We supply training cells to technical colleges and to the firms that build teaching lines for them, and both keep asking for a small robot arm to go in. I'd like you to design one: a five-axis electric arm with a two-finger gripper, about 300 a year. Students should be able to see how every joint is driven. The cells are indoors and dry and have their own guard, so the arm doesn't need to be closed in.

It has to carry 1 kg anywhere it can reach, and the fingertips must get at least 540 mm out from the base's turning axis. The base should swing 270° and the shoulder 140° in all, elbow and wrist 110° either way, and the hand should roll at least a full turn both ways. A quarter turn of base, shoulder or elbow may take 6 s at most. The gripper must take parts up to 55 mm wide. When the arm is sent back to a taught point I want it within 0.5 mm, and it must find its own zero after switch-on. If someone hits the stop button, the gripper must keep hold of the part and the arm mustn't drop on anyone's hand.

Some things are fixed. The cell's bench takes six M8 bolts on a 207 mm circle. The controller exists already: 12 V for the motors, 15 A in all, 5 V for sensors, and a 50-way D connector. One teacher has to lift the arm onto the bench, so keep it under 14 kg. College technicians will repair it themselves with ordinary hand tools.

# The design

**What 1 kg at full stretch asks**

The worst case is the arm held out level. I allow 1.2 kg for the upper arm, 1.0 for the forearm and 1.1 for wrist and gripper, all to be weighed. With links of 221 mm and the load 133.5 mm beyond the wrist, the moment about the shoulder is 9.81 × (1.2 × 0.11 + 1.0 × 0.33 + 1.1 × 0.44 + 1 × 0.58) ≈ 15 N·m.

Reach is 16 + 221 + 221 + 140 = 598 mm with the fingers closed, where they are shortest. The link length also suits stock belts: two 26-tooth pulleys at 221 mm need 572 mm of belt, and 575 is a stock length.

**Keeping the motors out of the arm**

A gearmotor at each joint is the simple layout. Each weighs about 0.37 kg, so one at the elbow and two at the wrist raise the shoulder's moment to about 19 N·m.

I put five motors in the turning body instead and drive elbow and wrist over wheels that run free on the shoulder shaft, at 1:1 along the links. When only the shoulder motor runs, forearm and hand keep their angle to the bench. That motor then carries everything beyond the elbow as if it hung at the elbow: 9.81 × (1.2 × 0.11 + 3.1 × 0.221) ≈ 8 N·m. The elbow motor carries 5.6 N·m by the same sum. Students can follow each drive from motor to joint. The price is that the controller must add the joint angles together.

**Motors and reduction**

All five are brushed 12 V gearmotors giving 0.0177 N·m per ampere. The shoulder has a 127.1:1 gearbox and a 4:1 spur train: 0.0177 × 2.1 A × 127.1 × 0.73 × 4 × 0.92 ≈ 12.7 N·m against 8. The elbow gives 8.8 against 5.6. Each wrist motor gives 1.5 N·m through 142:1, so both give 3 N·m; the payload needs 1.3.

The base turns at 20°/s, which asks 20 × 5 × 127.1 / 6 ≈ 2,100 rpm of its motor. At 2.1 A it can run at about 4,200. With the gripper's motor, the peak currents add up to 13.6 A, inside the 15 A rail.

**Backlash where gravity does not help**

Gravity keeps the shoulder and elbow teeth pressed one way in most poses. The base has no such load. Tooth play of 0.1 mm at its 60 mm pitch radius would be 1 mm at the fingertips. The fixed 120-tooth gear is therefore split into two layers, which two springs twist apart with 2 × 32 N × 42 mm = 2.7 N·m. A tapered pin lines them up while the pinion goes in.

The body turns on two 6005 bearings, 48 mm between centres. The 15 N·m of tipping loads each with a little over 300 N, of the 6 kN or so that each bears at rest.

**Shoulder and elbow trains**

The shoulder motor turns a cross shaft with a gear at each end, and each drives one upper-arm plate, so the arm is not pushed from one side only. The elbow's idler runs free on the same shaft, which saves a shaft but bends this one by about 0.08 mm at rated torque. The shaft is stepped up to 18 mm for that reason.

The elbow belt is T5, 16 mm wide, on 36 teeth. At the 12 N·m peak it pulls 12 / 0.0286 ≈ 419 N; its teeth bear 460. On 26 teeth the pull would be 580 N, more than the cords' 570.

**A wrist that rolls without winding up its wires**

Two side gears and a third mitre gear make a differential: turned together they pitch the hand, turned against each other they roll it. Both motors back both movements. A separate roll motor would add its weight at the wrist.

The gripper motor could ride on the rolling hand, but its leads would then limit the roll. It stands on the yoke and drives an M6 screw down through the wrist shaft and the hollow roll spindle. The nut does not turn. A crosshead swivels under it and swings two cranks, so rolling leaves the grip alone. No wire crosses the roll joint, so leads do not limit its 570° either way.

The M6 thread's lead angle is 3.4°, below the friction angle of steel on brass, about 6° when greased, so the grip holds without power. At rated load each pad presses with about 58 N at the widest opening, where it presses least. Rubber pads need about 10 N each to hold 1 kg.

**Pieces for 300 robots a year**

- **Plates** for floor, sides and links are 6061, laser-cut, with bearing and dowel seats bored afterwards in one set-up. A new outline needs no tooling.
- **The base drum** is sand-cast A356 with 4 mm walls and 2° of draft, faced at both ends. Turned from solid, its billet would weigh over 20 kg.
- **Shafts, hubs and spacers** are turned. The arm's belt pulleys are sawn from toothed stock. Large gears are hobbed 7075; pinions are case-hardened steel, cross gears and idler C45.
- **Moulds** pay only for small plastic pieces needed five or six to a robot: encoder discs, encoder covers and home cams. The gripper's single encoder box is printed.
- **Bought:** gearmotors, mitre gears, belts, bearings, bushes, switches and connectors.

**Finding zero, and the cables**

A 20-vane disc on each motor gives 80 counts a turn. At the shoulder one count is 360 / (80 × 127.1 × 4) = 0.009°, or 0.03 mm at the tips, as that motor alone swings only the upper arm. Five roller switches give the home positions. A short lobe would mark one angle only, and a search could start the wrong way. At shoulder, elbow and pitch the lobe therefore runs on over 60° of the cam, and the switch stays pressed from home to one end of the swing. One mould serves all three, as the shoulder's shaft and gears sit a quarter turn round.

One cable enters the drum, makes a loose turn that takes up the base's swing, and rises through the hollow spindle to a socket panel at the body's open back. One harness runs out along the links, outside the belt loops, with a free loop at elbow and wrist.

**Building and mending it**

The base comes first, then the floor with its spindle, then the base motor from above. The far side plate follows, then the arm as a unit, then the near side plate. The belts are endless, so they are looped over loose pulleys and go onto the shafts with them. Rollers on their backs then tension the belts in the links; the wrist motors slide on the floor to tension theirs. Motors unplug at the panel. Changing a link belt means taking the arm apart; that is the cost of endless belts.

**Check against the brief**

- Drives in view: met for the five axes, as body and links are open between their side plates and the base's gears show in the gap under the floor. The gripper's screw is hidden in the wrist; the buyer has yet to say whether it must show too.
- Payload 1 kg: met by calculation for the motors at full stretch, on estimated link masses. The gearboxes' strength is not shown: the shoulder's passes 8 / (4 × 0.92) ≈ 2.2 N·m, and 6.5 at peak, which its maker must confirm.
- Reach 540 mm: met, 598.
- Swings: met. Base 310°, shoulder 165°, elbow and pitch ±130°, roll ±570°. Beyond −115° at the elbow and −120° in pitch, the gripper can brush a harness loop.
- Quarter turn in 6 s: met, 4.5 s at the base, the slowest.
- Parts of 55 mm: met, the jaws open 65.
- Return within 0.5 mm: to be tested. The gearboxes' own play is the unknown, and the split gear leaves it in. At the base 0.5 mm is 0.05°, or 0.24° at the gearbox's shaft. Spur gearboxes commonly have more, so one with less play must be found before release.
- Own zero: met by geometry, to be tested from both sides of home. The switches of base and roll mark one angle only, but the base can turn back at a stop and the roll comes round again. At shoulder, elbow and pitch the switch shows which way home lies: one end of the swing is 5° onto the lobe at the shoulder and 40° at the other two, and the other end is at least 80° off it. The gripper can use its stop pin.
- Stop button: missed for the arm; the grip holds. There are no brakes, so a stretched arm sinks slowly against gearbox friction and the shorted motors. Before release, shoulder, elbow and both wrist motors need longer rear shafts with brakes that close without power and draw no more than the 1.4 A that the rail has left. A gear stands 4 mm behind the covers of the shoulder and elbow motors, so their brakes may be at most 25 mm across, to pass beside it; a stock one is still to be found. To be tested with 1 kg at full stretch.
- Bench, supply and connector: met. Six 8.5 mm holes lie on the 207 mm circle, 13.6 A is under 15, and the sockets' 46 ways fit the plug's 50. Whether the controller can add joint angles and limit each motor's current is still to be asked.
- Under 14 kg: met on paper, without the brakes. My sum by links comes to 12.2 kg, which leaves 1.8 for them; to be weighed.
- Hand tools: partly met. Leads unplug by hand, but the spindle's locknut sits deep in the drum, where a hook spanner has no room to swing, and a link belt is a long job. A tube spanner that reaches the nut from the foot, slit to pass the cable, would have to come with every arm. It is not drawn yet, and the buyer must agree to a special tool.

The model does not have the brakes and their longer rear shafts yet.

Other weak spots: the belts' teeth, not the motors, limit elbow and wrist. Shoulder, elbow, pitch and roll have no end stops of their own and rely on the controller; the first three need stops on their plates before release. Gears and belts run open, so the cell's guard is needed.

design.py (build123d, millimetres) builds the pieces and their assembly, and ends with product, the parts list, where each made piece names the folder of its shop programs. Its other words: bodies: what moves as one, the first standing still; joins: how the copies of a body hold; joints: a tree, each at 0 in the pose drawn; stops: copies that meet at the end of a range; loops: pins that close a linkage; couples: gears, screws, belts and cables; followers: pushed along until they touch; springs: their two ends; cables: drawn only; order: each copy with the way it comes from, and how far; show: about six seconds of the product at work; stands: false if it is held, hung or bolted down; mounted: what a wall, door or bench holds; beside: lies by the product; window: a spring in windows of both bodies; yearly: how many are made in a year; spec: the ratings, loads, sizes and flows of such a product; drives: what moves each axis; tools: tool points with their payload. Part 1 of 4:

FILE: design.py
import math
from collections import namedtuple

from build123d import *


# ---------------------------------------------------------------- ways of stating sizes
Round = namedtuple("Round", "outer bore edge", defaults=([], 0.5))  # a turned piece: steps (diameter, from z, to z), and its chamfer
Drill = namedtuple("Drill", "at along d depth tap thread sink ream blind", defaults=(0, 0, 0, False, False))
PITCH = {2: 0.4, 2.5: 0.45, 3: 0.5, 4: 0.7, 5: 0.8, 6: 1, 20: 1.5, 25: 1.5}
CLEAR = {2.5: 2.8, 3: 3.4, 4: 4.5, 5: 5.5}
SINK = 2.24  # head of an ISO 10642 screw, in diameters
LEAD_IN = 0.3
PIN_SLOT_SHIFT, PIN_SLOT_PLAY = 0.6, 0.02  # of two pins, one stands in a hole and one in a slot that points at it
UP, DOWN = (0, 0, 1), (0, 0, -1)
LOW, HIGH = (Align.CENTER, Align.CENTER, Align.MIN), (Align.CENTER, Align.CENTER, Align.MAX)
NEAR, FAR = SIDES = (1, -1)


def sin(degrees):
    return math.sin(math.radians(degrees))


def cos(degrees):
    return math.cos(math.radians(degrees))


def polar(radius, angle, centre=(0, 0)):
    return centre[0] + radius * cos(angle), centre[1] + radius * sin(angle)


def circle_of(count, radius, first=0, centre=(0, 0)):
    return [polar(radius, first + 360 * k / count, centre) for k in range(count)]


def bearing_to(a, b):
    return math.degrees(math.atan2(b[1] - a[1], b[0] - a[0]))


def tapped(at, along, size, thread, blind=False):
    """A tapped hole; a blind one is drilled three pitches deeper than its thread."""
    return Drill(at, along, round(size - PITCH[size], 2), thread + 3 * PITCH[size] * blind, size, thread)


def reamed(at, along, d, depth):
    return Drill(at, along, d, depth, ream=True)


def pin_hole(at, along, d, depth, blind=False):
    """Reamed, with a lead-in; a blind one has room for the drill's point beyond its pin."""
    return Drill(at, along, d, depth + (0.3 * d + 0.6) * blind, sink=round(d + 2 * LEAD_IN, 1), ream=True, blind=blind)


def countersunk(at, along, size, depth):
    return Drill(at, along, CLEAR[size], depth, sink=round(SINK * size, 2))


# ---------------------------------------------------------------- axes and pose
LINK = 221  # shoulder to elbow, and elbow to wrist
SHOULDER = (16, 346)  # ahead of the base axis, above the bench
UPPER_ANGLE, FORE_ANGLE, HAND_ANGLE, ROLL_ANGLE = -4, -53, -87, 22
ELBOW = polar(LINK, UPPER_ANGLE, SHOULDER)
WRIST = polar(LINK, FORE_ANGLE, ELBOW)
BASE_SWING, SHOULDER_SWING, ELBOW_SWING, PITCH_SWING, ROLL_SWING = 155, (-35, 130), 130, 130, 570
PLATE = 4  # the cut edges of plates are broken 0.3, or tumbled, before they are coated
BODY_IN, UPPER_IN, FORE_IN = 96, 69, 62  # inner faces of the plates, from the middle
BODY_OUT, UPPER_OUT, FORE_OUT = BODY_IN + PLATE, UPPER_IN + PLATE, FORE_IN + PLATE
SHAFT, SHAFT_PLAY, FLAT_DEPTH, FLAT_LENGTH = 12, 0.03, 0.5, 8
END_PLAY, PRESS, BEARING_PRESS = 0.1, 0.02, 0.01  # between pieces on a shaft; undersize of the holes for pins, and of the bearing seats

# ---------------------------------------------------------------- base
FOOT_R, FOOT_H, STEP_R, STEP_H = 118, 13, 94, 22
DRUM_H, DRUM_WALL, DRUM_RING_R, DRUM_RING_H = 184, 4, 64, 14
DRUM_CURVE = [(91, STEP_H), (85, 85), (79.5, DRUM_H)]
DRUM_EDGE = 1  # chamfers on both turned faces, wide enough to clean up on a casting
DRAFT = 2  # on the rim of the foot too
DRAFT_SLOPE = sin(DRAFT) / cos(DRAFT)
FOOT_BOLTS, FOOT_BOLT_D, FOOT_SEAT_D, FOOT_SEAT_H = circle_of(6, 207 / 2, 50), 8.5, 17, 3  # for M8 bench bolts
FOOT_RIM_D, FOOT_RIM_H = 18, 0.3  # a drill's point breaks the rim of each seat
GLAND_Z, GLAND_Y, GLAND_PAD_W, GLAND_PAD_H = 85, 89, 34, 104  # at the back
GLAND_WAY = (0, cos(DRAFT), sin(DRAFT))
GLAND_D, GLAND_THREAD, GLAND_H = 20, 8, 27  # M20 x 1.5; a second one on the spindle keeps the cable's twist off the terminals
TOP_D, TOP_T = 170, 8
DECK = DRUM_H + TOP_T
TOP_SCREWS = circle_of(6, 70)
POST_R, POST_D, POST_L, STOP_ANGLE = 76, 8, 20, 162  # stop post and pins
BASE_MODULE, BASE_TEETH, BASE_PINION_TEETH, BASE_GEAR_T = 1, 120, 24, 4
BASE_CENTRES = BASE_MODULE * (BASE_TEETH + BASE_PINION_TEETH) / 2
BASE_GEAR_D = BASE_MODULE * (BASE_TEETH + 2)
BACKLASH = 0.05  # taken off the teeth of each gear
GEAR_SCREWS = circle_of(4, 39, 45)
WINDOW_R, WINDOW_L, WINDOW_W, SPRING_D, SPRING_WIRE = 42, 20, 8.4, 8, 1.2  # anti-backlash springs
SETTING_HOLE, SETTING_D = polar(54, 195), 4  # a tapered pin through the floor draws both layers into line while the pinion goes in
BASE_BEARING = (25, 47, 12, 32)  # 6005: bore, outside, width, inner ring
HUB_D, HUB_TOP, BEARING_GAP = 62, 200.5, 36  # hub, spacer and retainer
BEARING_LOW = HUB_TOP - 2 * BASE_BEARING[2] - BEARING_GAP
HUB_FOOT = BEARING_LOW - 3
BASE_HUB = Round([(58, HUB_FOOT, DRUM_H - 8), (90, DRUM_H - 8, DRUM_H), (HUB_D - 0.05, DRUM_H, HUB_TOP)], [(42, HUB_FOOT, BEARING_LOW), (BASE_BEARING[1], BEARING_LOW, HUB_TOP)])
BEARING_SPACER = Round([(BASE_BEARING[1] - 0.2, 0, BEARING_GAP)], [(42, 0, BEARING_GAP)], 0.3)
RETAINER_D, RETAINER_BORE, RETAINER_T, RETAINER_SCREWS = 100, 43, 1.5, circle_of(3, 27.3, 90)
FLOOR_Z, FLOOR_T = 205, 10
FLOOR_TOP = FLOOR_Z + FLOOR_T
SPINDLE_SEAT, SPINDLE_FLANGE_T, SPINDLE_END, SPINDLE_SCREWS = 31, 4, 130, circle_of(4, 21.5, 45)  # hollow for the cable
SPINDLE_TOP = FLOOR_TOP + SPINDLE_FLANGE_T
SPINDLE = Round([(BASE_BEARING[0], SPINDLE_END, HUB_TOP), (SPINDLE_SEAT - 0.05, HUB_TOP, FLOOR_TOP), (54, FLOOR_TOP, SPINDLE_TOP)], [(18, SPINDLE_END, SPINDLE_TOP)], 1)
INNER_SPACER = Round([(SPINDLE_SEAT - 0.5, 0, BEARING_GAP)], [(BASE_BEARING[0] + 0.1, 0, BEARING_GAP)], 0.3)  # the locknut clamps both inner rings through it
SPINDLE_RELIEF = (23, BEARING_LOW, BEARING_LOW + 3)

# ---------------------------------------------------------------- gearmotors and encoders
Motor = namedtuple("Motor", "gear_d gear_l can_d can_l offset shaft flat shaft_l socket screw screws")
JOINT_MOTOR = Motor(42, 30, 39, 55, 7, 8, 3, 21, 19, 4, [(-7, 16), (-7, -16), (-23, 0)])
GRIP_MOTOR = Motor(32, 24, 34, 48, 0, 6, 2.5, 18, 7, 3, [(13, 0), (-13, 0)])
MAIN_RATIO, WRIST_RATIO, GRIP_RATIO = 127.1, 65.5, 19.5
MOTOR_BOSS_D, MOTOR_BOSS_H, MOTOR_THREAD, ROTOR_D, ROTOR_OUT = 12, 2, 8, 4, 13
ROTOR_PINION_D, ROTOR_PINION_L = 5.8, 8
SOCKET_H, SOCKET_W = 5, 8  # the power socket on the can
BOARD_D, BOARD_T, BOARD_BORE, BOARD_Z, BOARD_SCREWS = 38, 1.6, 7, 2, [(14.5, 0), (-14.5, 0)]
BOARD_TOP, BOARD_HOLE = BOARD_Z + BOARD_T, 2.7
PLUG_Y, PLUG_SIZE = 16, (8, 6, 4.2)
BARRIER_SIZE, BARRIER_SLOT, BEAM_GAP = (4, 5.5, 4), (3, 2.8), 0.8  # TCUT1300X01: two beams across one slot
DISC_VANES, VANE_T, VANE_W, VANE_H = 20, 1, 2 * BEAM_GAP, 3  # the beams lie a quarter of a pitch apart
DISC_T, DISC_Z, DISC_TRACK, DISC_FILLET = 1.2, 8.4, round(DISC_VANES * VANE_W / math.pi, 1), 0.6
DISC_D = 2 * DISC_TRACK + VANE_T  # the vanes stand on the rim
DISC_HUB_D, DISC_BORE, DISC_SEAT = 7, ROTOR_D - 0.1, ROTOR_OUT - DISC_Z  # pressed on until the blind hub meets the rotor's end
HUB_RING_BORE, HUB_RING_T, HUB_RING_W = 6.85, 0.4, 3  # keeps the hub tight when the acetal creeps
COVER_D, COVER_H, COVER_WALL, COVER_BOSS_D, COVER_NOTCH, NOTCH_LEAN = 44, 17, 1.8, 5.4, (9, 9), 4
BOX_W, BOX_R = 46, 5
MOULD_DRAFT = 1  # on caps and covers

MODULE, GEAR_TEETH, IDLER_TEETH, PINION_TEETH, FACE = 0.8, 80, 60, 20, 10
CROSS = polar(MODULE * (GEAR_TEETH + IDLER_TEETH) / 2, 198, SHOULDER)
SHOULDER_PINION = polar(MODULE * (IDLER_TEETH + PINION_TEETH) / 2, 155, CROSS)
ELBOW_PINION = polar(MODULE * (IDLER_TEETH + PINION_TEETH) / 2, -72, CROSS)
CROSS_D, IDLER_SEAT, CROSS_MIDDLE_D, CROSS_HALF = 12, 15, 18, BODY_OUT + 2  # the elbow's idler bends it 0.08 at rated torque
KEY_W, KEY_L, KEYWAY_DEPTH, HUB_KEYWAY_DEPTH = 4, 16, 2.5, 1.8  # DIN 6885 A
GEAR_GAP = 3  # from the upper arm to the teeth
GEAR_X, ELBOW_GEAR_X = UPPER_OUT + GEAR_GAP, -35  # inner faces of the teeth
SPIGOT_D, SPIGOT_PLAY, COLLAR_D = 20, 0.05, 15  # hubs in the link plates; what bears on an inner ring
GEAR_SPIGOT, GEAR_SET_Z, SHOULDER_SCREWS = 8.5, 17, circle_of(4, 17, 45)
GEAR_END = BODY_IN - UPPER_OUT
SHOULDER_GEAR = Round([(SPIGOT_D - SPIGOT_PLAY, -GEAR_SPIGOT, 0), (48, 0, GEAR_GAP), (MODULE * (GEAR_TEETH + 2), GEAR_GAP, GEAR_GAP + FACE), (24, GEAR_GAP + FACE, GEAR_END - 2), (COLLAR_D, GEAR_END - 2, GEAR_END)], [(SHAFT, -GEAR_SPIGOT, GEAR_END)])
BUSHES = {"Bush 6": (6, 12, 4), "Bush 12": (SHAFT, 20, 9), "Short bush 12": (CROSS_D, 20, 7), "Bush 15": (IDLER_SEAT, 23, 9)}  # bore, flange, length
BUSH_WALL = 1
BUSH_SEAT = SHAFT + 2 * BUSH_WALL
ELBOW_GEAR_HUB, PILOT_H = 2.4, 3
ELBOW_GEAR = Round([(24, -ELBOW_GEAR_HUB, 0), (MODULE * (GEAR_TEETH + 2), 0, FACE), (SPIGOT_D - SPIGOT_PLAY, FACE, FACE + PILOT_H)], [(BUSH_SEAT, -ELBOW_GEAR_HUB, FACE + PILOT_H)])
IDLER_END, KEY_X = BODY_IN - BUSH_WALL - END_PLAY - GEAR_X, GEAR_X + 9.5
CROSS_GEAR = Round([(MODULE * (IDLER_TEETH + 2), 0, FACE), (22, FACE, IDLER_END)], [(CROSS_D, 0, IDLER_END)])
ELBOW_IDLER_L, IDLER_STOP = 17, ELBOW_GEAR_X + BUSH_WALL + END_PLAY  # it runs between a shoulder and a spacer
ELBOW_IDLER = Round([(MODULE * (IDLER_TEETH + 2), 0, FACE), (24, FACE, ELBOW_IDLER_L)], [(IDLER_SEAT + 2 * BUSH_WALL, 0, ELBOW_IDLER_L)])
IDLER_SPACER_L = GEAR_X + ELBOW_GEAR_X - ELBOW_IDLER_L - BUSH_WALL - END_PLAY
IDLER_SPACER = Round([(20, 0, IDLER_SPACER_L)], [(IDLER_SEAT + 0.1, 0, IDLER_SPACER_L)], 0.3)
CROSS_SHAFT = Round([(CROSS_D - SHAFT_PLAY, -CROSS_HALF, -GEAR_X), (IDLER_SEAT - SHAFT_PLAY, -GEAR_X, IDLER_STOP), (CROSS_MIDDLE_D, IDLER_STOP, GEAR_X), (CROSS_D - SHAFT_PLAY, GEAR_X, CROSS_HALF)])
PINION_FACE, PINION_SET_Z, PINION_LAP = 11, 14.5, 0.5
PINION_PILOT, PINION_PLAY = 5.8, 0.025  # broached to the motor shaft's D, whose flat carries the torque
MOTOR_PINION = Round([(MODULE * (PINION_TEETH + 2), 0, PINION_FACE), (13.8, PINION_FACE, 18)], [(PINION_PILOT, 0, 18)], 0.3)
BASE_PINION_FACE, BASE_PINION_SET_Z = 9, 13
BASE_PINION = Round([(BASE_MODULE * (BASE_PINION_TEETH + 2), 0, BASE_PINION_FACE), (18, BASE_PINION_FACE, 17)], [(PINION_PILOT, 0, 17)], 0.3)

# ---------------------------------------------------------------- T5 belts and pulleys, DIN 7721
BELT_PITCH, BELT_LINE, BELT_BACK, BELT_TOOTH = 5, 0.425, 0.575, (2.65, 1.8, 1.2)  # from the cords to the land and to the back; tooth: root, tip, height
BELT_GROOVE = (3.3, 1.5, 1.95)
BELT_W, ELBOW_BELT_W = 10, 16  # at peak torque they pull 109 and 419 N; their teeth in mesh bear 130 and 460, their cords 330 and 570
MOTOR_PULLEY_TEETH, WRIST_TEETH, ELBOW_TEETH = 12, 26, 36
MOTOR_PULLEY_R, WRIST_R, ELBOW_R = (teeth * BELT_PITCH / (2 * math.pi) for teeth in (MOTOR_PULLEY_TEETH, WRIST_TEETH, ELBOW_TEETH))
MOTOR_LANE, UPPER_LANE, FORE_LANE, ELBOW_LANE = 12, 24, 36, -53.5  # the belts' middles
PULLEY_FACE, FLANGE_T, FLANGE_D, ELBOW_FLANGE_D = 11, 1, 45, 61
DOUBLE_L = UPPER_LANE - MOTOR_LANE + PULLEY_FACE
PULLEY_END = PULLEY_FACE / 2 + FLANGE_T + BUSH_WALL + END_PLAY  # from a belt's middle to the next piece on the shaft
DOUBLE_PULLEY = Round([(2 * (WRIST_R - BELT_LINE), 0, DOUBLE_L)], [(BUSH_SEAT, 0, DOUBLE_L)])
ELBOW_PULLEY_L, HUB_SCREWS, HUB_SET_Z, HUB_TURN = 17.4, circle_of(3, 16, 60), -9, 90
FORE_SCREWS = [(-y, x) for x, y in HUB_SCREWS]  # the hubs' set screws face up
ELBOW_PULLEY = Round([(2 * (ELBOW_R - BELT_LINE), 0, ELBOW_PULLEY_L)], [(SPIGOT_D, 0, PILOT_H + 0.5), (BUSH_SEAT, PILOT_H + 0.5, ELBOW_PULLEY_L)])
HUB_L, HUB_END = FORE_IN - FORE_LANE - PULLEY_END, UPPER_IN - FORE_IN
HUB_SPIGOT = [(SPIGOT_D - SPIGOT_PLAY, 0, PLATE), (COLLAR_D, PLATE, HUB_END)]
FOREARM_HUB = Round([(48, -HUB_L, 0), *HUB_SPIGOT], [(SHAFT, -HUB_L, HUB_END)])
FOREARM_PULLEY = Round([(SPIGOT_D, -HUB_L, -ELBOW_PULLEY_L), (2 * (ELBOW_R - BELT_LINE), -ELBOW_PULLEY_L, 0), *HUB_SPIGOT], [(SHAFT, -HUB_L, HUB_END)])
SHORT_SPACER, LONG_SPACER, WRIST_SPACER = (Round([(COLLAR_D, 0, length)], [(SHAFT + 0.1, 0, length)], 0.3) for length in (2 * (MOTOR_LANE - PULLEY_END), 2 * (UPPER_LANE - PULLEY_END), HUB_L))
MOTOR_CENTRES = 101.9  # for a belt of 300
WRIST_MOTOR = polar(MOTOR_CENTRES, -69, SHOULDER)

# ---------------------------------------------------------------- bearings, cams and switches of the three level axes
JOINT_BEARING = (12, 24, 6, 15.8)  # 6901
HOUSING_SEAT, HOUSING_FLANGE, HOUSING_SCREWS = 28, 4, circle_of(3, 19, 0)
BEARING_HOUSING = Round([(HOUSING_SEAT - SPIGOT_PLAY, -PLATE, 0), (45, 0, HOUSING_FLANGE)], [(JOINT_BEARING[1] - BEARING_PRESS, -PLATE, JOINT_BEARING[2] - PLATE), (20, JOINT_BEARING[2] - PLATE, HOUSING_FLANGE)])
CAP_R, CAP_GAP, CAP_H, CAP_WALL, CAP_SEAT, CAP_SOCKET = 27, 1, 11, 2.4, 6.5, 5.4
SHAFT_OUT = CAP_GAP + CAP_SEAT  # a shaft's end, beyond its plate
END_FLAT, CAP_GRIP, CAP_GRIP_L, NOSE_D = 4.5, 0.07, 3, 7.5  # a tight D clocks each cap, and its screw seats on the shaft's nose
LOBE_H, LOBE_R = 2.7, 12  # the lobe that trips a switch
CAP_LOBE = (-60, -40, -20, 0)  # on a cap it runs on through these angles, so the switch stays pressed from home to one end of the swing
SWITCH_SIZE, SWITCH_BELOW, SWITCH_HOLES, SWITCH_TERMINALS = (19.8, 10.2, 6.4), 2.9, (-4.75, 4.75), (-8, 0.8, 8)  # subminiature, DIN 41635 form B
PLUNGER_X, PLUNGER_D = -2.5, 2
LEVER_HINGE, LEVER_L, LEVER_LIFT, LEVER_W, LEVER_RISE, LEVER_ROLLER, LEVER_SWING = (-8.6, 7.6), 16, 12.5, 3.6, 3.4, 4.8, 10.5
SWITCH_ROLLER = polar(LEVER_RISE, LEVER_LIFT + 90, polar(LEVER_L, LEVER_LIFT, LEVER_HINGE))
SWITCH_GAP = LEVER_ROLLER / 2 + 0.3  # from a cam's round to the roller's axis
SHOULDER_SWITCH, LINK_SWITCH, BASE_SWITCH = -85, 180, -144  # where each lies, seen from its axis
SHOULDER_TURN = -90  # of the shoulder's shaft, gears and caps, so that one cap suits all three axes; a quarter turn is 20 whole teeth
BASE_SWITCH_TILT = 20  # turned about its roller, so that the post lifts its lever from either side

# ---------------------------------------------------------------- body
BODY_FRONT, BODY_BACK, BODY_FOOT, BODY_KNEE, BODY_TOP, BODY_BROW = 86, -126, 203, 270, 375, 32
FLOOR_SCREWS = [(u, FLOOR_Z + FLOOR_T / 2) for u in (72, -22, -108)]
FLOOR_DOWELS, DOWEL_D, DOWEL_L = [(u, FLOOR_Z + FLOOR_T / 2) for u in (58, -94)], 4, 12  # they place the side plates on the floor's milled edges
BODY_SPACERS, STANDOFFS = [(-117, 337), (-117, 265)], [(-70, 316), (-82, 368)]
WRIST_CAN = (WRIST_MOTOR[0], WRIST_MOTOR[1] - JOINT_MOTOR.offset)
CAN_HOLE, MOTOR_COLLAR_R, MOTOR_COLLAR_T, COLLAR_EAR_R, COLLAR_TURN = 44, 24.5, 3, 27, 74
COLLAR_SCREWS = circle_of(2, COLLAR_EAR_R, COLLAR_TURN, WRIST_CAN)
LEAD_HOLE, GROMMET_BORE, GROMMET_D, GROMMET_LIP = 6, 4, 9, 1.2
BODY_LEADS = [polar(37, 180, WRIST_CAN), (40, 280)]  # for the encoder's and the switch's leads
BODY_SPACER = Round([(10, -BODY_IN, BODY_IN)])
BRACKET_T, BRACKET_R, BRACKET_W, BRACKET_FOOT = 3, 3, 46, 22  # motor brackets
BRACKET_EARS, BRACKET_EAR_L, BRACKET_SCREWS = 66, 14, [(15, 26), (15, -26)]  # screwed down from above, beside the motor
WRIST_BRACKET_X, ELBOW_BRACKET_X = 19, ELBOW_GEAR_X + 4.9  # the webs' outer faces
MOTOR_SHIFT = 4  # a wrist motor slides on the floor under a guide screw and takes up 2.8 of its belt; the front screw clamps it
MESH_SHIFT, ACCESS_D = 1, 8  # the elbow's mesh is set through three holes in the far side plate
ELBOW_MOTOR_SCREWS = [(ELBOW_PINION[0] - y, ELBOW_PINION[1] + x) for x, y in JOINT_MOTOR.screws]
SHOULDER_PLATE_X = GEAR_X - 1 - PLATE
STANDOFF_HALF, STANDOFF_D, STANDOFF_SEAT, STANDOFF_SEAT_H = (BODY_IN - SHOULDER_PLATE_X - PLATE) / 2, 14, 10, 1.7  # spigots in both plates carry the tooth force
STANDOFF_END = STANDOFF_HALF + STANDOFF_SEAT_H - END_PLAY
MOTOR_STANDOFF = Round([(STANDOFF_SEAT - PRESS, -STANDOFF_END, -STANDOFF_HALF), (STANDOFF_D, -STANDOFF_HALF, STANDOFF_HALF), (STANDOFF_SEAT - PRESS, STANDOFF_HALF, STANDOFF_END)], [], 0.3)
BASE_CAN = (0, BASE_CENTRES + JOINT_MOTOR.offset)
BASE_PLATE_D, BASE_RECESS_D, BASE_PLATE_SCREWS = 66, 67, [polar(28, angle) for angle in (60, 120, 240, 300)]  # the base motor's plate lies in the floor, placed by the stop pins
FLOOR_LEAD = (-84, -24)
PANEL_AT, PANEL_SIZE, PANEL_SCREWS = (64, 84), (58, 70, 2), [(9, -30), (-9, 30)]  # reached from the body's open back
PANEL_POST_M, PANEL_POST_PITCH, PANEL_POST_L, PANEL_POST_STUD, PANEL_POST_AF, PANEL_POST_DEPTH = 4, 0.7, 30, 8, 7, 8  # hexagon standoff
SOCKETS = {"far wrist": (6, -18, -16), "arm": (12, 14, -16), "base": (6, -18, 0), "near wrist": (6, 2, 0), "shoulder switch": (2, 20, 0),
           "base switch": (2, -21, 16), "shoulder": (6, -2, 16), "elbow": (6, 18, 16)}  # ways, and place on the panel
CONTACT_PITCH, SOCKET_DEEP, SOCKET_FOOT, SOCKET_TOP, PLUG_TOP = 3, 6.85, -10, 7, 16  # Micro-Fit 3.0, two rows; heights from the panel's top

# ---------------------------------------------------------------- links
UPPER_R, FORE_R = (35, 31), (32, 28)  # at the inner and the outer end
EAR_AT, EAR_R = (0, 32), 9
UPPER_ROD_AT, ELBOW_ROD_AT, FORE_ROD_AT = (148, 15), (72, -3), (64, 15)  # the rollers press on the belts' backs
ROD_TRAVEL, STUD_TRAVEL = (-4, 6), (-10, 4)  # in their slots: wrist belts 1.6 tighter to 1.7 slacker, elbow belt 7.6 slacker to 3.6 tighter; belts vary by 0.6 either way
ROD_D, ROD_MIDDLE_D, CLIP_GROOVE, CLIP_T = 8, 11, 7, 0.9  # DIN 6799, 7
ROLLER_R, ELBOW_ROLLER_R, ROLLER_RIM, ROLLER_RIM_T = 10.5, 15, 2, 1.5
ROLLER_HALF, ELBOW_ROLLER_HALF = ((width + 1) / 2 + ROLLER_RIM_T for width in (BELT_W, ELBOW_BELT_W))
BELT_ROLLER, ELBOW_ROLLER = (
    Round([(2 * (r + ROLLER_RIM), -half, ROLLER_RIM_T - half), (2 * r, ROLLER_RIM_T - half, half - ROLLER_RIM_T), (2 * (r + ROLLER_RIM), half - ROLLER_RIM_T, half)], [(ROD_D + 0.1, -half, half)], 0)
    for r, half in ((ROLLER_R, ROLLER_HALF), (ELBOW_ROLLER_R, ELBOW_ROLLER_HALF))
)
UPPER_ROD, FORE_ROD = (
    Round([(ROD_D, -half, ROLLER_HALF + END_PLAY - lane), (ROD_MIDDLE_D, ROLLER_HALF + END_PLAY - lane, lane - ROLLER_HALF - END_PLAY), (ROD_D, lane - ROLLER_HALF - END_PLAY, half)], [], 0.3)
    for half, lane in ((UPPER_IN, UPPER_LANE), (FORE_IN, FORE_LANE))
)
STUD_LANE = UPPER_IN + ELBOW_LANE  # the elbow's roller stands on the far plate alone, clear of the wrist's belts
STUD_FOOT = STUD_LANE - ELBOW_ROLLER_HALF - END_PLAY
ROLLER_STUD = Round([(18, 0, STUD_FOOT), (ROD_D, STUD_FOOT, STUD_LANE + ELBOW_ROLLER_HALF + 3)], [], 0.3)


def clip_groove(lane, half, side):
    """The groove for the clip on one side of a roller."""
    return CLIP_GROOVE, *sorted(lane + side * (half + END_PLAY + t) for t in (0, CLIP_T + 0.1))


UPPER_GROOVES, FORE_GROOVES = ([clip_groove(side * lane, ROLLER_HALF, side) for side in SIDES] for lane in (UPPER_LANE, FORE_LANE))
STUD_GROOVES = [clip_groove(STUD_LANE, ELBOW_ROLLER_HALF, NEAR)]
COVER_SCREWS, UPPER_CLIP, FORE_CLIP = [(164, 24), (136, 25)], (ELBOW_ROD_AT[0], ELBOW_ROD_AT[1] + STUD_TRAVEL[0]), (139, -15)
UPPER_LEAD, FORE_SLOT, FORE_SLOT_W = (153, -9), (56, 151), 8
HARNESS_D, CLIP_BAND = 6, 1.2
HARNESS_POST_AT, POST_TIES, POST_TIE_TURN, WIRE_TIE_X = (31, 27), (9, 40), 160, 50  # the post carries the harness over the near belts
UPPER_TIE_TURN, FORE_TIE_TURN, FORE_CLIP_TURN = 250, -65, -30  # the harness lies under both rods, and slants through the forearm's clip
HARNESS_POST = Round([(ROD_D, 0, UPPER_IN - 3)])
CLIPS = {"P-clip": (HARNESS_D, 11), "Small P-clip": (3.2, 9.5)}  # bore, and from there to the screw

# ---------------------------------------------------------------- wrist: z along the roll axis, the gripper below
MITRE_MODULE, MITRE_TEETH, MITRE_FACE, MITRE_FRONT, MITRE_BACK, MITRE_HUB_D = 1.5, 30, 8, 16.2, 27, 22
MITRE_END = FORE_LANE + PULLEY_FACE / 2
WRIST_PULLEY = Round([(2 * (WRIST_R - BELT_LINE), MITRE_BACK, MITRE_END)], [(MITRE_HUB_D, MITRE_BACK, MITRE_END)])
WRIST_SET_Z, YOKE_SET_X = 33, 11.5
YOKE_HALF, YOKE_STEM, YOKE_FOOT, YOKE_TOP, YOKE_HEAD, YOKE_HEAD_T, YOKE_CORNER = 15, 12, -14, 37, 23, 7, 5.5  # round inside corners
CAM_R, CAM_T = 23, 3
HAND_SCREWS, HAND_DOWELS = [(12, 9.5), (-12, -9.5)], [(12, -9.5), (-12, 9.5)]  # screws draw housing and cam to the roll gear's back, dowels carry its torque
HAND_PIN_D, HAND_PIN_L, HAND_SCREW_L, GEAR_HOLE_DEPTH = 3, 16, 40, 6.5
TAIL_FRONT, TAIL_BACK, TAIL_TOP, TAIL_FOOT = 26, 45, -6, -MITRE_BACK - CAM_T / 2 + SWITCH_SIZE[2] / 2  # carries the roll switch
YOKE_WINDOW, YOKE_WINDOW_W, YOKE_WINDOW_R, YOKE_BORE = (-6, 29), 16, 4.5, 18
LEAD_D, LEAD_PLAY, LEAD_TOP, LEAD_END, LEAD_THREAD = 6, 0.04, 21, -30, -5  # M6 lead screw
ROLL_TOP, ROLL_END, NUT_D, NUT_BORE_TOP = 9.5, -52, 9, -2
ROLL_SPINDLE = Round([(SHAFT - SHAFT_PLAY, ROLL_END, -YOKE_HALF), (YOKE_BORE - SPIGOT_PLAY, -YOKE_HALF, ROLL_TOP)], [(NUT_D, ROLL_END, NUT_BORE_TOP), (LEAD_D + 2 * BUSH_WALL, NUT_BORE_TOP, ROLL_TOP)], 0.3)
NUT_L, NUT_THREAD, STOP_PIN_Z = 55.5, 24.5, -48  # the nut slides in the spindle; a pin in its slot keeps it from turning and stops the opening
LEAD_NUT = Round([(NUT_D - SPIGOT_PLAY, 0, NUT_L)], [], 0.3)
SWIVEL, GUIDE_SCREW = (6, 12, 5, 9.5, 10, 4.5), (4, BRACKET_T + END_PLAY, 3, 7, 7, 3)  # shoulder screws, the first to ISO 7379: shoulder, its length, thread, its length, head, its height
ROLL_GROOVE = (11.5, -MITRE_END - BUSH_WALL - END_PLAY - 1.1, -MITRE_END - BUSH_WALL - END_PLAY)  # DIN 471, 12 x 1
LEAD_SCREW = Round([(LEAD_D - LEAD_PLAY, LEAD_END, LEAD_TOP)], [], 0.7)
COUPLING_D, COUPLING_FOOT, COUPLING_SET_Z = 14, ROLL_TOP + BUSH_WALL + END_PLAY, 26
COUPLING_PIN_D, COUPLING_PIN_Z = 2, 16  # carries the torque, and the thrust of gripping
THRUST_WASHER = (15, LEAD_D + 0.1, 1.5)  # under the deck, for the thrust of opening
COUPLING_TOP = YOKE_TOP - THRUST_WASHER[2] - END_PLAY
COUPLING = Round([(COUPLING_D, COUPLING_FOOT, COUPLING_TOP)], [(LEAD_D, COUPLING_FOOT, COUPLING_TOP)])
DECK_W, DECK_SCREWS = 46, [(x, y) for x in (10, -10) for y in (19, -19)]
TIE_HEIGHTS, TIE_W, TIE_T, TIE_TURN = (74, 93), 3.6, 1.2, 70
WIRE_PLUG_AT, WIRE_PLUG_SIZE = (20, 16), (6, 14, 7)  # on the deck, for the roll switch
PLUG_TIE_Y, PLUG_TIE_W, PLUG_TIE_T = 14, 2.5, 1  # a tie through the deck holds it
PLUG_TIE_HOLE = (WIRE_PLUG_AT[0] - (WIRE_PLUG_SIZE[0] + PLUG_TIE_T) / 2, PLUG_TIE_Y)

# ---------------------------------------------------------------- gripper
STEM_HALF, STEM_DEEP, STEM_TOP, STEM_FOOT, STEM_R = 18, 14, -MITRE_BACK - CAM_T, -82, 1.5
BAR_HALF, BAR_DEEP, BAR_TOP, BAR_FOOT, BAR_CORNER = 53, 9, -64, -78, 3.2  # round inside corners
STEM_BORE_FOOT, STEM_PASS_D, HAND_SCREW_SEAT = ROLL_END - 1.5, NUT_D + 1, GEAR_HOLE_DEPTH - 1 - MITRE_BACK - HAND_SCREW_L
GREASE_Z, FRONT_SCREWS = -48, [(3, 4, 10, -48), (4, 6, 0, -77)]  # two side screws close the nut's greasing holes
LINK_T, CHANNEL_W, CHANNEL_TOP, NUT_ROOM_HALF, NUT_ROOM_TOP = 10, 10.2, -66, 19, -61
PIVOT, PIN_GAP, PIN_D, PIN_PLAY, FINGER_LINK, EYE_R = (30.5, -72), 12.5, 4, 0.05, 46, 5
CRANK_ARM, CRANK_ANGLE, KNUCKLE_R, NECK_HALF, NECK_AT, CRANK_CORNER = 21, 200, 3.5, 1.8, 16, 2.2
CROSSHEAD_HALF, CROSSHEAD_H, FORK_X, FORK_W = 14.5, SWIVEL[1] - END_PLAY, 9, 7.1  # it swings the cranks, and swivels under the nut so that rolling leaves the grip alone
FINGER_T, FINGER_L, FINGER_FACE, FINGER_TIP, FINGER_SLOT = 16, 28.5, -2, 2, -5.6
PAD_T, PAD_L, PAD_CORNER, OPENING, CUBE, CUBE_Z = 5, 20, 1, 65, 38, -133.5


def link_swing(opening):
    """The finger links' angle from the roll axis, outward, at a given opening."""
    return math.degrees(math.asin((opening / 2 + PAD_T - FINGER_FACE - PIVOT[0]) / FINGER_LINK))


def knuckle_at(opening):
    return polar(CRANK_ARM, CRANK_ANGLE + link_swing(opening), PIVOT)


SWING, KNUCKLE = link_swing(CUBE), knuckle_at(CUBE)
FINGER_PIN = polar(FINGER_LINK, SWING - 90, PIVOT)
NUT_FOOT = KNUCKLE[1] + SWIVEL[1] / 2
GRIP_RANGE = [round(knuckle_at(gap)[1] - KNUCKLE[1], 1) for gap in (OPENING, 0.5)]
NUT_SLOT, NUT_SLOT_W = [round(STOP_PIN_Z - NUT_FOOT - travel, 1) for travel in (GRIP_RANGE[1] + 1, GRIP_RANGE[0])], HAND_PIN_D + 0.1  # closing, the pads meet first


# ---------------------------------------------------------------- drilled holes
def switch_spots(centre, cam_radius, angle, hand=1, tilt=0):
    """The two screws of a home switch whose roller lies at that angle from a cam."""
    foot = polar(SWITCH_ROLLER[1], angle + tilt, polar(cam_radius + SWITCH_GAP, angle, centre))
    return [polar(hand * (x - SWITCH_ROLLER[0]), angle + tilt - 90, foot) for x in SWITCH_HOLES]


def through_plate(size, spots, thickness=PLATE):
    return [tapped((*spot, thickness), DOWN, size, thickness) for spot in spots]


def housing_holes(centre):
    return through_plate(3, [(centre[0] + u, centre[1] + v) for u, v in HOUSING_SCREWS])


def end_holes(half, size=4, depth=11):
    return [tapped((0, 0, side * half), (0, 0, -side), size, depth, blind=True) for side in SIDES]


def nosed_shaft(outside):
    end = outside + SHAFT_OUT
    return Round([(NOSE_D, -end - CAP_WALL, -end), (SHAFT - SHAFT_PLAY, -end, end), (NOSE_D, end, end + CAP_WALL)])


def cap_flats(shaft):
    """The middles of the flats for the caps."""
    return [side * (shaft.outer[1][2] - CAP_SOCKET - END_PLAY + FLAT_LENGTH / 2) for side in SIDES]


def cap_holes(shaft):
    return end_holes(shaft.outer[2][2], 5, 13.5)


def set_screw_hole(size, outside, bore, z):
    return tapped((outside / 2, 0, z), (-1, 0, 0), size, (outside - bore) / 2 + 1)


BASE_SWITCH_CAM = POST_R + POST_D / 2 - LOBE_H / cos(BASE_SWITCH_TILT)
WRIST_CLAMPS, WRIST_GUIDES = ([(side * (WRIST_BRACKET_X + x), y - WRIST_MOTOR[0]) for side in SIDES] for x, y in BRACKET_SCREWS[::-1])
ELBOW_BRACKET_SPOTS = [(ELBOW_BRACKET_X - x, y - ELBOW_PINION[0]) for x, y in BRACKET_SCREWS]
PANEL_SPOTS, BASE_PLATE_SPOTS = ([(at[0] + x, at[1] + y) for x, y in places] for at, places in ((PANEL_AT, PANEL_SCREWS), (BASE_CAN, BASE_PLATE_SCREWS)))
STOP_SPOTS = [polar(POST_R, side * STOP_ANGLE - 90) for side in SIDES]

DRUM_HOLES = [
    *[Drill((*spot, FOOT_H), DOWN, FOOT_BOLT_D, FOOT_H) for spot in FOOT_BOLTS],
    *[tapped((*spot, DRUM_H), DOWN, 5, DRUM_RING_H + 8) for spot in TOP_SCREWS],
    tapped((0, GLAND_Y, GLAND_Z), tuple(-v for v in GLAND_WAY), GLAND_D, 13),
]
TOP_HOLES = [*[countersunk((*spot, TOP_T), DOWN, 5, TOP_T) for spot in TOP_SCREWS], *[Drill((*spot, TOP_T), DOWN, CLEAR[4], TOP_T) for spot in GEAR_SCREWS], reamed((0, -POST_R, TOP_T), DOWN, POST_D - PRESS, TOP_T)]
BASE_HUB_HOLES = [*[tapped((*spot, DRUM_H), DOWN, 4, 8) for spot in GEAR_SCREWS], *[tapped((*spot, HUB_TOP), DOWN, 3, 8, blind=True) for spot in RETAINER_SCREWS]]
SCISSOR_GEAR_HOLES = [pin_hole((*SETTING_HOLE, BASE_GEAR_T), DOWN, SETTING_D, BASE_GEAR_T)]
BASE_GEAR_HOLES = [*[countersunk((*spot, BASE_GEAR_T), DOWN, 4, BASE_GEAR_T) for spot in GEAR_SCREWS], *SCISSOR_GEAR_HOLES]
SPINDLE_HOLES = [*[Drill((*spot, SPINDLE_TOP), DOWN, CLEAR[5], SPINDLE_FLANGE_T) for spot in SPINDLE_SCREWS], tapped((0, 0, SPINDLE_TOP), DOWN, GLAND_D, GLAND_THREAD + 3, blind=True)]
FLOOR_HOLES = [
    *through_plate(5, SPINDLE_SCREWS, FLOOR_T),
    *through_plate(4, PANEL_SPOTS + WRIST_CLAMPS + ELBOW_BRACKET_SPOTS, FLOOR_T),
    *through_plate(3, WRIST_GUIDES, FLOOR_T),
    *through_plate(4, BASE_PLATE_SPOTS, FLOOR_T - PLATE),
    *[pin_hole((side * BODY_IN, -u, FLOOR_T / 2), (-side, 0, 0), DOWEL_D - PRESS, DOWEL_L - PLATE, blind=True) for side in SIDES for u, v in FLOOR_DOWELS],
    *[tapped((*spot, 0), UP, 2, 5, blind=True) for spot in switch_spots((0, 0), BASE_SWITCH_CAM, BASE_SWITCH, tilt=BASE_SWITCH_TILT)],
    *[tapped((side * BODY_IN, -u, FLOOR_T / 2), (-side, 0, 0), 4, 14, blind=True) for side in SIDES for u, v in FLOOR_SCREWS],
]
STOP_HOLES = [pin_hole((*spot, FLOOR_T - PLATE), DOWN, POST_D - PRESS, FLOOR_T - PLATE) for spot in STOP_SPOTS]
BASE_PLATE_PIN, BASE_PLATE_SLOT = (pin_hole((x, y - BASE_CAN[1], 0), UP, POST_D, PLATE) for x, y in STOP_SPOTS)
BASE_PLATE_HOLES = [countersunk((-y, -x - JOINT_MOTOR.offset, 0), UP, 4, PLATE) for x, y in JOINT_MOTOR.screws]
(SIDE_PIN, SIDE_SLOT), (FAR_SIDE_PIN, FAR_SIDE_SLOT) = ([pin_hole((*spot, z), along, DOWEL_D, PLATE) for spot in FLOOR_DOWELS] for z, along in ((PLATE, DOWN), (0, UP)))
FAR_SIDE_HOLES = [*housing_holes(SHOULDER), *through_plate(3, COLLAR_SCREWS)]
SIDE_HOLES = FAR_SIDE_HOLES + through_plate(2, switch_spots(SHOULDER, CAP_R, SHOULDER_SWITCH))
STANDOFF_HOLES = end_holes(STANDOFF_END, 5, 11.5)
STUD_HOLE = POST_HOLE = tapped((0, 0, 0), UP, 4, 11, blind=True)
LINK_HOLES = [*housing_holes((LINK, 0)), *through_plate(2, switch_spots((LINK, 0), CAP_R, LINK_SWITCH))]
UPPER_HOLES = LINK_HOLES + through_plate(3, COVER_SCREWS)
HOUSING_HOLES = [Drill((*spot, HOUSING_FLANGE), DOWN, CLEAR[3], HOUSING_FLANGE) for spot in HOUSING_SCREWS]
SHOULDER_GEAR_HOLES = [*[tapped((*spot, 0), UP, 4, GEAR_GAP + FACE) for spot in SHOULDER_SCREWS], set_screw_hole(4, SHOULDER_GEAR.outer[3][0], SHAFT, GEAR_SET_Z)]
ELBOW_GEAR_HOLES = [Drill((*spot, 0), UP, CLEAR[4], FACE) for spot in HUB_SCREWS]
MOTOR_PINION_HOLES = [set_screw_hole(3, MOTOR_PINION.outer[1][0], PINION_PILOT, PINION_SET_Z)]
BASE_PINION_HOLES = [set_screw_hole(3, BASE_PINION.outer[1][0], PINION_PILOT, BASE_PINION_SET_Z)]
ELBOW_PULLEY_HOLES = [tapped((*spot, 0), UP, 4, ELBOW_PULLEY_L) for spot in HUB_SCREWS]
FOREARM_HUB_HOLES, FOREARM_PULLEY_HOLES = ([*[tapped((*spot, 0), DOWN, 4, 10, blind=True) for spot in HUB_SCREWS], set_screw_hole(5, d, SHAFT, HUB_SET_Z)] for d in (FOREARM_HUB.outer[0][0], 2 * ELBOW_R))
WRIST_PULLEY_HOLES = [set_screw_hole(4, 2 * WRIST_R, MITRE_HUB_D, WRIST_SET_Z)]
WRIST_SHAFT_HOLES = [Drill((0, SHAFT / 2, 0), (0, -1, 0), LEAD_D + 0.5, SHAFT)]
ROLL_SPINDLE_HOLES = [reamed((YOKE_BORE / 2, 0, 0), (-1, 0, 0), SHAFT, YOKE_BORE), pin_hole((SHAFT / 2, 0, STOP_PIN_Z), (-1, 0, 0), HAND_PIN_D - PRESS, SHAFT)]
COUPLING_HOLES = [set_screw_hole(3, COUPLING_D, LEAD_D, COUPLING_SET_Z), Drill((COUPLING_D / 2, 0, COUPLING_PIN_Z), (-1, 0, 0), COUPLING_PIN_D, COUPLING_D)]
LEAD_HOLES = [Drill((LEAD_D / 2, 0, COUPLING_PIN_Z), (-1, 0, 0), COUPLING_PIN_D, LEAD_D)]
YOKE_HOLES = [
    reamed((0, 0, YOKE_TOP), DOWN, YOKE_BORE, YOKE_TOP - YOKE_FOOT),
    *[tapped((*spot, YOKE_TOP), DOWN, 3, YOKE_HEAD_T + 4) for spot in DECK_SCREWS],
    tapped((YOKE_SET_X, -YOKE_STEM, 0), (0, 1, 0), 3, YOKE_STEM - SHAFT / 2 + 1),
    *[tapped((*spot, TAIL_FOOT), UP, 2, 5, blind=True) for spot in switch_spots((0, 0), CAM_R, 90)],
]
DECK_HOLES = [*[countersunk((*spot, 0), UP, 3, PLATE) for spot in GRIP_MOTOR.screws], *[Drill((*spot, PLATE), DOWN, CLEAR[3], PLATE) for spot in [*DECK_SCREWS, PLUG_TIE_HOLE]]]
PIVOT_PINS = [(side * (PIVOT[0] + k * PIN_GAP), PIVOT[1]) for side in SIDES for k in (0, 1)]
HAND_PIN_FOOT = GEAR_HOLE_DEPTH - 1.5 - MITRE_BACK - HAND_PIN_L
HAND_PIN_HOLES = [pin_hole((*spot, STEM_TOP), DOWN, HAND_PIN_D - PRESS, STEM_TOP - HAND_PIN_FOOT, blind=True) for spot in HAND_DOWELS]
HAND_SCREW_HOLES = [Drill((*spot, STEM_FOOT), UP, d, top - STEM_FOOT) for d, top in ((6, HAND_SCREW_SEAT), (CLEAR[3], STEM_TOP)) for spot in HAND_SCREWS]
GRIPPER_HOLES = [
    *[pin_hole((x, -BAR_DEEP, z), (0, 1, 0), PIN_D - PRESS, 2 * BAR_DEEP) for x, z in PIVOT_PINS],
    *[tapped((side * STEM_HALF, 0, GREASE_Z), (-side, 0, 0), 4, STEM_HALF - MITRE_HUB_D / 2 + 1) for side in SIDES],
    *[tapped((x, -STEM_DEEP, z), (0, 1, 0), size, length + 1 if z > CHANNEL_TOP else STEM_DEEP - CHANNEL_W / 2, blind=z > CHANNEL_TOP) for size, length, x, z in FRONT_SCREWS],
]
NUT_HOLES = [tapped((0, 0, NUT_L), DOWN, LEAD_D, NUT_THREAD, blind=True), tapped((0, 0, 0), UP, SWIVEL[2], SWIVEL[3] + 2)._replace(depth=NUT_L - NUT_THREAD)]
CROSSHEAD_HOLES = [pin_hole((0, CROSSHEAD_H / 2, 0), (0, -1, 0), SWIVEL[0] + PIN_PLAY, CROSSHEAD_H)]
SHOULDER_FLATS, ELBOW_FLATS, WRIST_FLATS = [side * (UPPER_OUT + GEAR_SET_Z) for side in SIDES], [side * (FORE_IN + HUB_SET_Z) for side in SIDES], [YOKE_SET_X]
SHOULDER_SHAFT, ELBOW_SHAFT, WRIST_SHAFT = map(nosed_shaft, (BODY_OUT, UPPER_OUT, FORE_OUT))


# ---------------------------------------------------------------- sketches and features that many pieces share
def contour(steps, edge, inside=False):
    """(radius, z) along a turned outside or bore, with a chamfer on every edge that stands out."""
    inward, points = 1 if inside else -1, []
    for k, (d, start, end) in enumerate(steps):
        for z, way, other in ((start, 1, k - 1), (end, -1, k + 1)):
            drop = (steps[other][0] - d) / 2 * inward if 0 <= other < len(steps) else 2 * edge
            size = min(edge, drop / 2)
            points += [(d / 2 + inward * size, z), (d / 2, z + way * size)][::way] if size > 0 else [(d / 2, z)]
    return points


def half_section(piece):
    outer = contour(piece.outer, piece.edge)
    inner = contour(piece.bore, piece.edge, inside=True) or [(0, outer[0][1]), (0, outer[-1][1])]
    with BuildSketch(Plane.XZ) as section:
        Polygon(*outer, *inner[::-1], align=None)
    return section.sketch


def drill(holes):
    for hole in holes:
        with Locations(Plane(hole.at, z_dir=hole.along).location):
            if hole.depth > hole.thread:
                Cylinder(hole.d / 2, hole.depth, align=LOW, mode=Mode.SUBTRACT)
            if hole.tap:
                Cylinder(hole.tap / 2, hole.thread, align=LOW, mode=Mode.SUBTRACT)
            if hole.sink:
                Cone(hole.sink / 2, 0, hole.sink / 2, align=LOW, mode=Mode.SUBTRACT)


def slot_outline(hole, wider=0):
    with BuildSketch() as slot:
        SlotCenterToCenter(PIN_SLOT_SHIFT, hole.d + PIN_SLOT_PLAY + wider)
    return slot.sketch


def pin_slot(hole):
    """A pin's hole drawn out along x, with its lead-in."""
    mouth = Plane(hole.at, x_dir=(1, 0, 0), z_dir=hole.along)
    extrude(mouth * slot_outline(hole), hole.depth, dir=hole.along, mode=Mode.SUBTRACT)
    extrude(mouth * slot_outline(hole, 2 * LEAD_IN), LEAD_IN, taper=45, mode=Mode.SUBTRACT)


def groove(grooves):
    for d, start, end in grooves:
        with BuildSketch(Plane.XZ) as section:
            with Locations((d / 2, start)):
                Rectangle(2, end - start, align=Align.MIN)
        revolve(section.sketch, Axis.Z, mode=Mode.SUBTRACT)


def flatten(radius, heights):
    """Flats that face +x, that far from the axis."""
    with Locations(*[(radius, 0, z) for z in heights]):
        Box(SHAFT, SHAFT, FLAT_LENGTH, align=(Align.MIN, Align.CENTER, Align.CENTER), mode=Mode.SUBTRACT)


def bends(discs):
    """For a string round discs (x, y, radius), given anticlockwise: the angle at which it meets each, and how far it turns there. A disc of negative radius presses from outside."""
    normals = [bearing_to(a, b) - math.degrees(math.acos((a[2] - b[2]) / math.dist(a[:2], b[:2]))) for a, b in zip(discs, discs[1:] + discs[:1])]
    return [(normals[k - 1], (normals[k] - normals[k - 1]) % math.copysign(360, disc[2])) for k, disc in enumerate(discs)]


def wrap(discs):
    """The outline that such a string takes."""
    edges = []
    for a, b, (entry, turn) in zip(discs, discs[1:] + discs[:1], bends(discs)):
        edges.append(Edge.make_three_point_arc(*(polar(a[2], entry + part * turn, a) for part in (0, 0.5, 1))))
        edges.append(Edge.make_line(polar(a[2], entry + turn, a), polar(b[2], entry + turn, b)))
    return Face(Wire(edges))

def gear_outline(module, teeth):
    """Involute teeth of 20 degrees, the first on +x; the blank gives their tips."""
    pitch = module * teeth / 2
    base, root, tip = pitch * cos(20), pitch - 1.25 * module, pitch + 1.1 * module
    roll = lambda r: math.degrees(math.sqrt(r * r - base * base) / base - math.acos(base / r))
    half = lambda r: 90 / teeth - math.degrees(BACKLASH / 2 / pitch) + roll(pitch) - roll(r)
    foot, edges = max(base, root), []
    for k in range(teeth):
        middle = 360 * k / teeth
        for side in SIDES:
            edges.append(Edge.make_three_point_arc(*(polar(r, middle + side * half(r)) for r in (foot, (foot + tip) / 2, tip))))
            if foot > root:
                edges.append(Edge.make_line(polar(root, middle + side * half(foot)), polar(foot, middle + side * half(foot))))
        edges.append(Edge.make_line(polar(tip, middle - half(tip)), polar(tip, middle + half(tip))))
        edges.append(Edge.make_line(polar(root, middle + half(foot)), polar(root, middle + 360 / teeth - half(foot))))
    return Face(Wire(edges))


def pulley_points(teeth):
    """The section of T5 pulley stock, the first groove on +x."""
    tip = teeth * BELT_PITCH / (2 * math.pi) - BELT_LINE
    mouth, floor, depth = BELT_GROOVE
    corners = [(tip, -mouth), (tip - depth, -floor), (tip - depth, floor), (tip, mouth)]
    return [polar(r, 360 * k / teeth + math.degrees(math.asin(width / 2 / r))) for k in range(teeth) for r, width in corners]


def pulley_outline(teeth):
    return Face(Wire.make_polygon(pulley_points(teeth)))


def cut_teeth(outline, step):
    """Leaves the outline standing of one step of a turned blank."""
    d, start, end = step
    with BuildSketch(Plane.XY.offset(start)) as gaps:
        Circle(d / 2 + 1)
        add(outline, mode=Mode.SUBTRACT)
    extrude(gaps.sketch, end - start, dir=UP, mode=Mode.SUBTRACT)


def cam_outline(radius, lobe=(0,)):
    """A round with one lobe on +x, or with one that runs on through the angles given, anticlockwise."""
    with BuildSketch() as cam:
        add(wrap([(0, 0, radius), *[(*polar(radius + LOBE_H - LOBE_R, angle), LOBE_R) for angle in lobe]]))
    return cam.sketch


def turned(piece, holes=(), grooves=()):
    with BuildPart() as part:
        revolve(half_section(piece), Axis.Z)
        groove(grooves)
        drill(holes)
    return part.part


def joint_shaft(piece, flats, holes=()):
    """The flats for the set screws and for the caps lie in one line."""
    with BuildPart() as shaft:
        revolve(half_section(piece), Axis.Z)
        flatten(SHAFT / 2 - FLAT_DEPTH, flats)
        flatten(END_FLAT, cap_flats(piece))
        drill([*cap_holes(piece), *holes])
    return shaft.part


def toothed(piece, step, outline, holes=()):
    with BuildPart() as wheel:
        revolve(half_section(piece), Axis.Z)
        drill(holes)
        cut_teeth(outline, piece.outer[step])
    return wheel.part


def pinion(piece, module, teeth, holes):
    with BuildPart() as gear:
        add(toothed(piece, 0, gear_outline(module, teeth), holes))
        with BuildSketch():
            Circle(JOINT_MOTOR.shaft / 2 + PINION_PLAY)
            with Locations((JOINT_MOTOR.flat + PINION_PLAY, 0)):
                Rectangle(JOINT_MOTOR.shaft, JOINT_MOTOR.shaft, align=(Align.MIN, Align.CENTER), mode=Mode.SUBTRACT)
        extrude(amount=piece.bore[0][2], mode=Mode.SUBTRACT)
    return gear.part


def washer(outside, bore, thickness):
    with BuildPart() as ring:
        with BuildSketch():
            Circle(outside / 2)
            Circle(bore / 2, mode=Mode.SUBTRACT)
        extrude(amount=thickness)
    return ring.part


# ---------------------------------------------------------------- pieces of the base
def drum_hollow(foot_stock, top_stock):
    """Half the section of the drum's inside: an even wall, and a ring at the top for the screws."""
    inner = [(r - DRUM_WALL, z) for r, z in DRUM_CURVE]
    ring_foot, top = DRUM_H - DRUM_RING_H, DRUM_H + top_stock
    haunch, mouth = (inner[2][0] + 0.6, ring_foot - 9), (inner[0][0] + (STEP_H + foot_stock) * DRAFT_SLOPE, -foot_stock)
    with BuildSketch(Plane.XZ) as hollow:
        with BuildLine():
            Polyline(haunch, (DRUM_RING_R + DRUM_RING_H * DRAFT_SLOPE, ring_foot), (DRUM_RING_R - top_stock * DRAFT_SLOPE, top), (0, top), (0, -foot_stock), mouth, inner[0])
            ThreePointArc(inner[0], inner[1], haunch)
        make_face()
        fillet([v for v in hollow.vertices() if ring_foot - 10 < v.Y <= ring_foot], 4)
    return hollow.sketch


def drum_casting(foot_stock=0, top_stock=0):
    """The drum as it leaves the sand, with stock under the foot and on top."""
    top = DRUM_H + top_stock
    with BuildPart() as drum:
        with BuildSketch(Plane.XZ) as section:
            with BuildLine():
                Polyline((0, top), (0, -foot_stock), (FOOT_R + foot_stock * DRAFT_SLOPE, -foot_stock), (FOOT_R - FOOT_H * DRAFT_SLOPE, FOOT_H), (STEP_R, FOOT_H), (STEP_R - 0.5, STEP_H - 2), DRUM_CURVE[0])
                ThreePointArc(*DRUM_CURVE)
                Polyline(DRUM_CURVE[2], *[(DRUM_CURVE[2][0] - top_stock * DRAFT_SLOPE, top)] * bool(top_stock), (0, top))
            make_face()
            fillet([v for v in section.vertices() if abs(v.Y - FOOT_H) < 0.01], 3)
        revolve(axis=Axis.Z)
        foot = GLAND_Y + (GLAND_Z - STEP_H + 4) * DRAFT_SLOPE
        with BuildSketch(Plane.XY.offset(STEP_H - 4)):  # pad for the cable gland, its flanks sloping into the wall
            with Locations((0, foot)):
                Trapezoid(GLAND_PAD_W + 34, 17, 45, align=(Align.CENTER, Align.MAX))
        extrude(amount=GLAND_PAD_H - STEP_H + 4, taper=DRAFT)
        revolve(drum_hollow(foot_stock, top_stock), Axis.Z, mode=Mode.SUBTRACT)
    return drum.part


def make_base_drum():
    with BuildPart() as drum:
        add(drum_casting())
        ends = drum.faces().filter_by(Plane.XY).sort_by(Axis.Z)
        chamfer([*ends[0].edges(), *ends[-1].edges()], DRUM_EDGE)
        drill(DRUM_HOLES)
        with Locations(*[(*spot, FOOT_H - FOOT_SEAT_H) for spot in FOOT_BOLTS]):
            Cylinder(FOOT_SEAT_D / 2, 2 * FOOT_SEAT_H, align=LOW, mode=Mode.SUBTRACT)
        with Locations(*[(*spot, FOOT_H) for spot in FOOT_BOLTS]):
            Cone(FOOT_SEAT_D / 2, FOOT_RIM_D / 2, FOOT_RIM_H, align=HIGH, mode=Mode.SUBTRACT)
            Cylinder(FOOT_RIM_D / 2, FOOT_SEAT_H, align=LOW, mode=Mode.SUBTRACT)
    return drum.part


def make_top_plate():
    with BuildPart() as plate:
        add(washer(TOP_D, HUB_D, TOP_T))
        drill(TOP_HOLES)
    return plate.part


def make_base_hub():
    return turned(BASE_HUB, BASE_HUB_HOLES)


def make_bearing_spacer():
    return turned(BEARING_SPACER)


def make_inner_spacer():
    return turned(INNER_SPACER)


def gear_layer(holes, window_shift):
    """One layer of the base gear. Each spring bears on one end of one layer's window, and on the other end of the other's."""
    with BuildPart() as gear:
        with BuildSketch():
            Circle(BASE_GEAR_D / 2)
            Circle(HUB_D / 2, mode=Mode.SUBTRACT)
            with PolarLocations(WINDOW_R, 2):
                with Locations((0, window_shift)):
                    RectangleRounded(WINDOW_W, WINDOW_L + 2 * abs(window_shift), 0.5, mode=Mode.SUBTRACT)
        extrude(amount=BASE_GEAR_T)
        drill(holes)
        cut_teeth(gear_outline(BASE_MODULE, BASE_TEETH), (BASE_GEAR_D, 0, BASE_GEAR_T))
    return gear.part


def make_base_gear():
    return gear_layer(BASE_GEAR_HOLES, 0.5)


def make_scissor_gear():
    return gear_layer(SCISSOR_GEAR_HOLES, -0.5)


def make_scissor_spring():
    return washer(SPRING_D, SPRING_D - 2 * SPRING_WIRE, WINDOW_L)  # the room that its coils fill; 4 longer when free, it presses with 32 N


def make_gear_retainer():
    with BuildPart() as ring:
        with BuildSketch():
            Circle(RETAINER_D / 2)
            Circle(RETAINER_BORE / 2, mode=Mode.SUBTRACT)
            with Locations(*RETAINER_SCREWS):
                Circle(CLEAR[3] / 2, mode=Mode.SUBTRACT)
        extrude(amount=RETAINER_T)
    return ring.part


def make_spindle():
    return turned(SPINDLE, SPINDLE_HOLES, [SPINDLE_RELIEF])


def make_base_pinion():
    return pinion(BASE_PINION, BASE_MODULE, BASE_PINION_TEETH, BASE_PINION_HOLES)
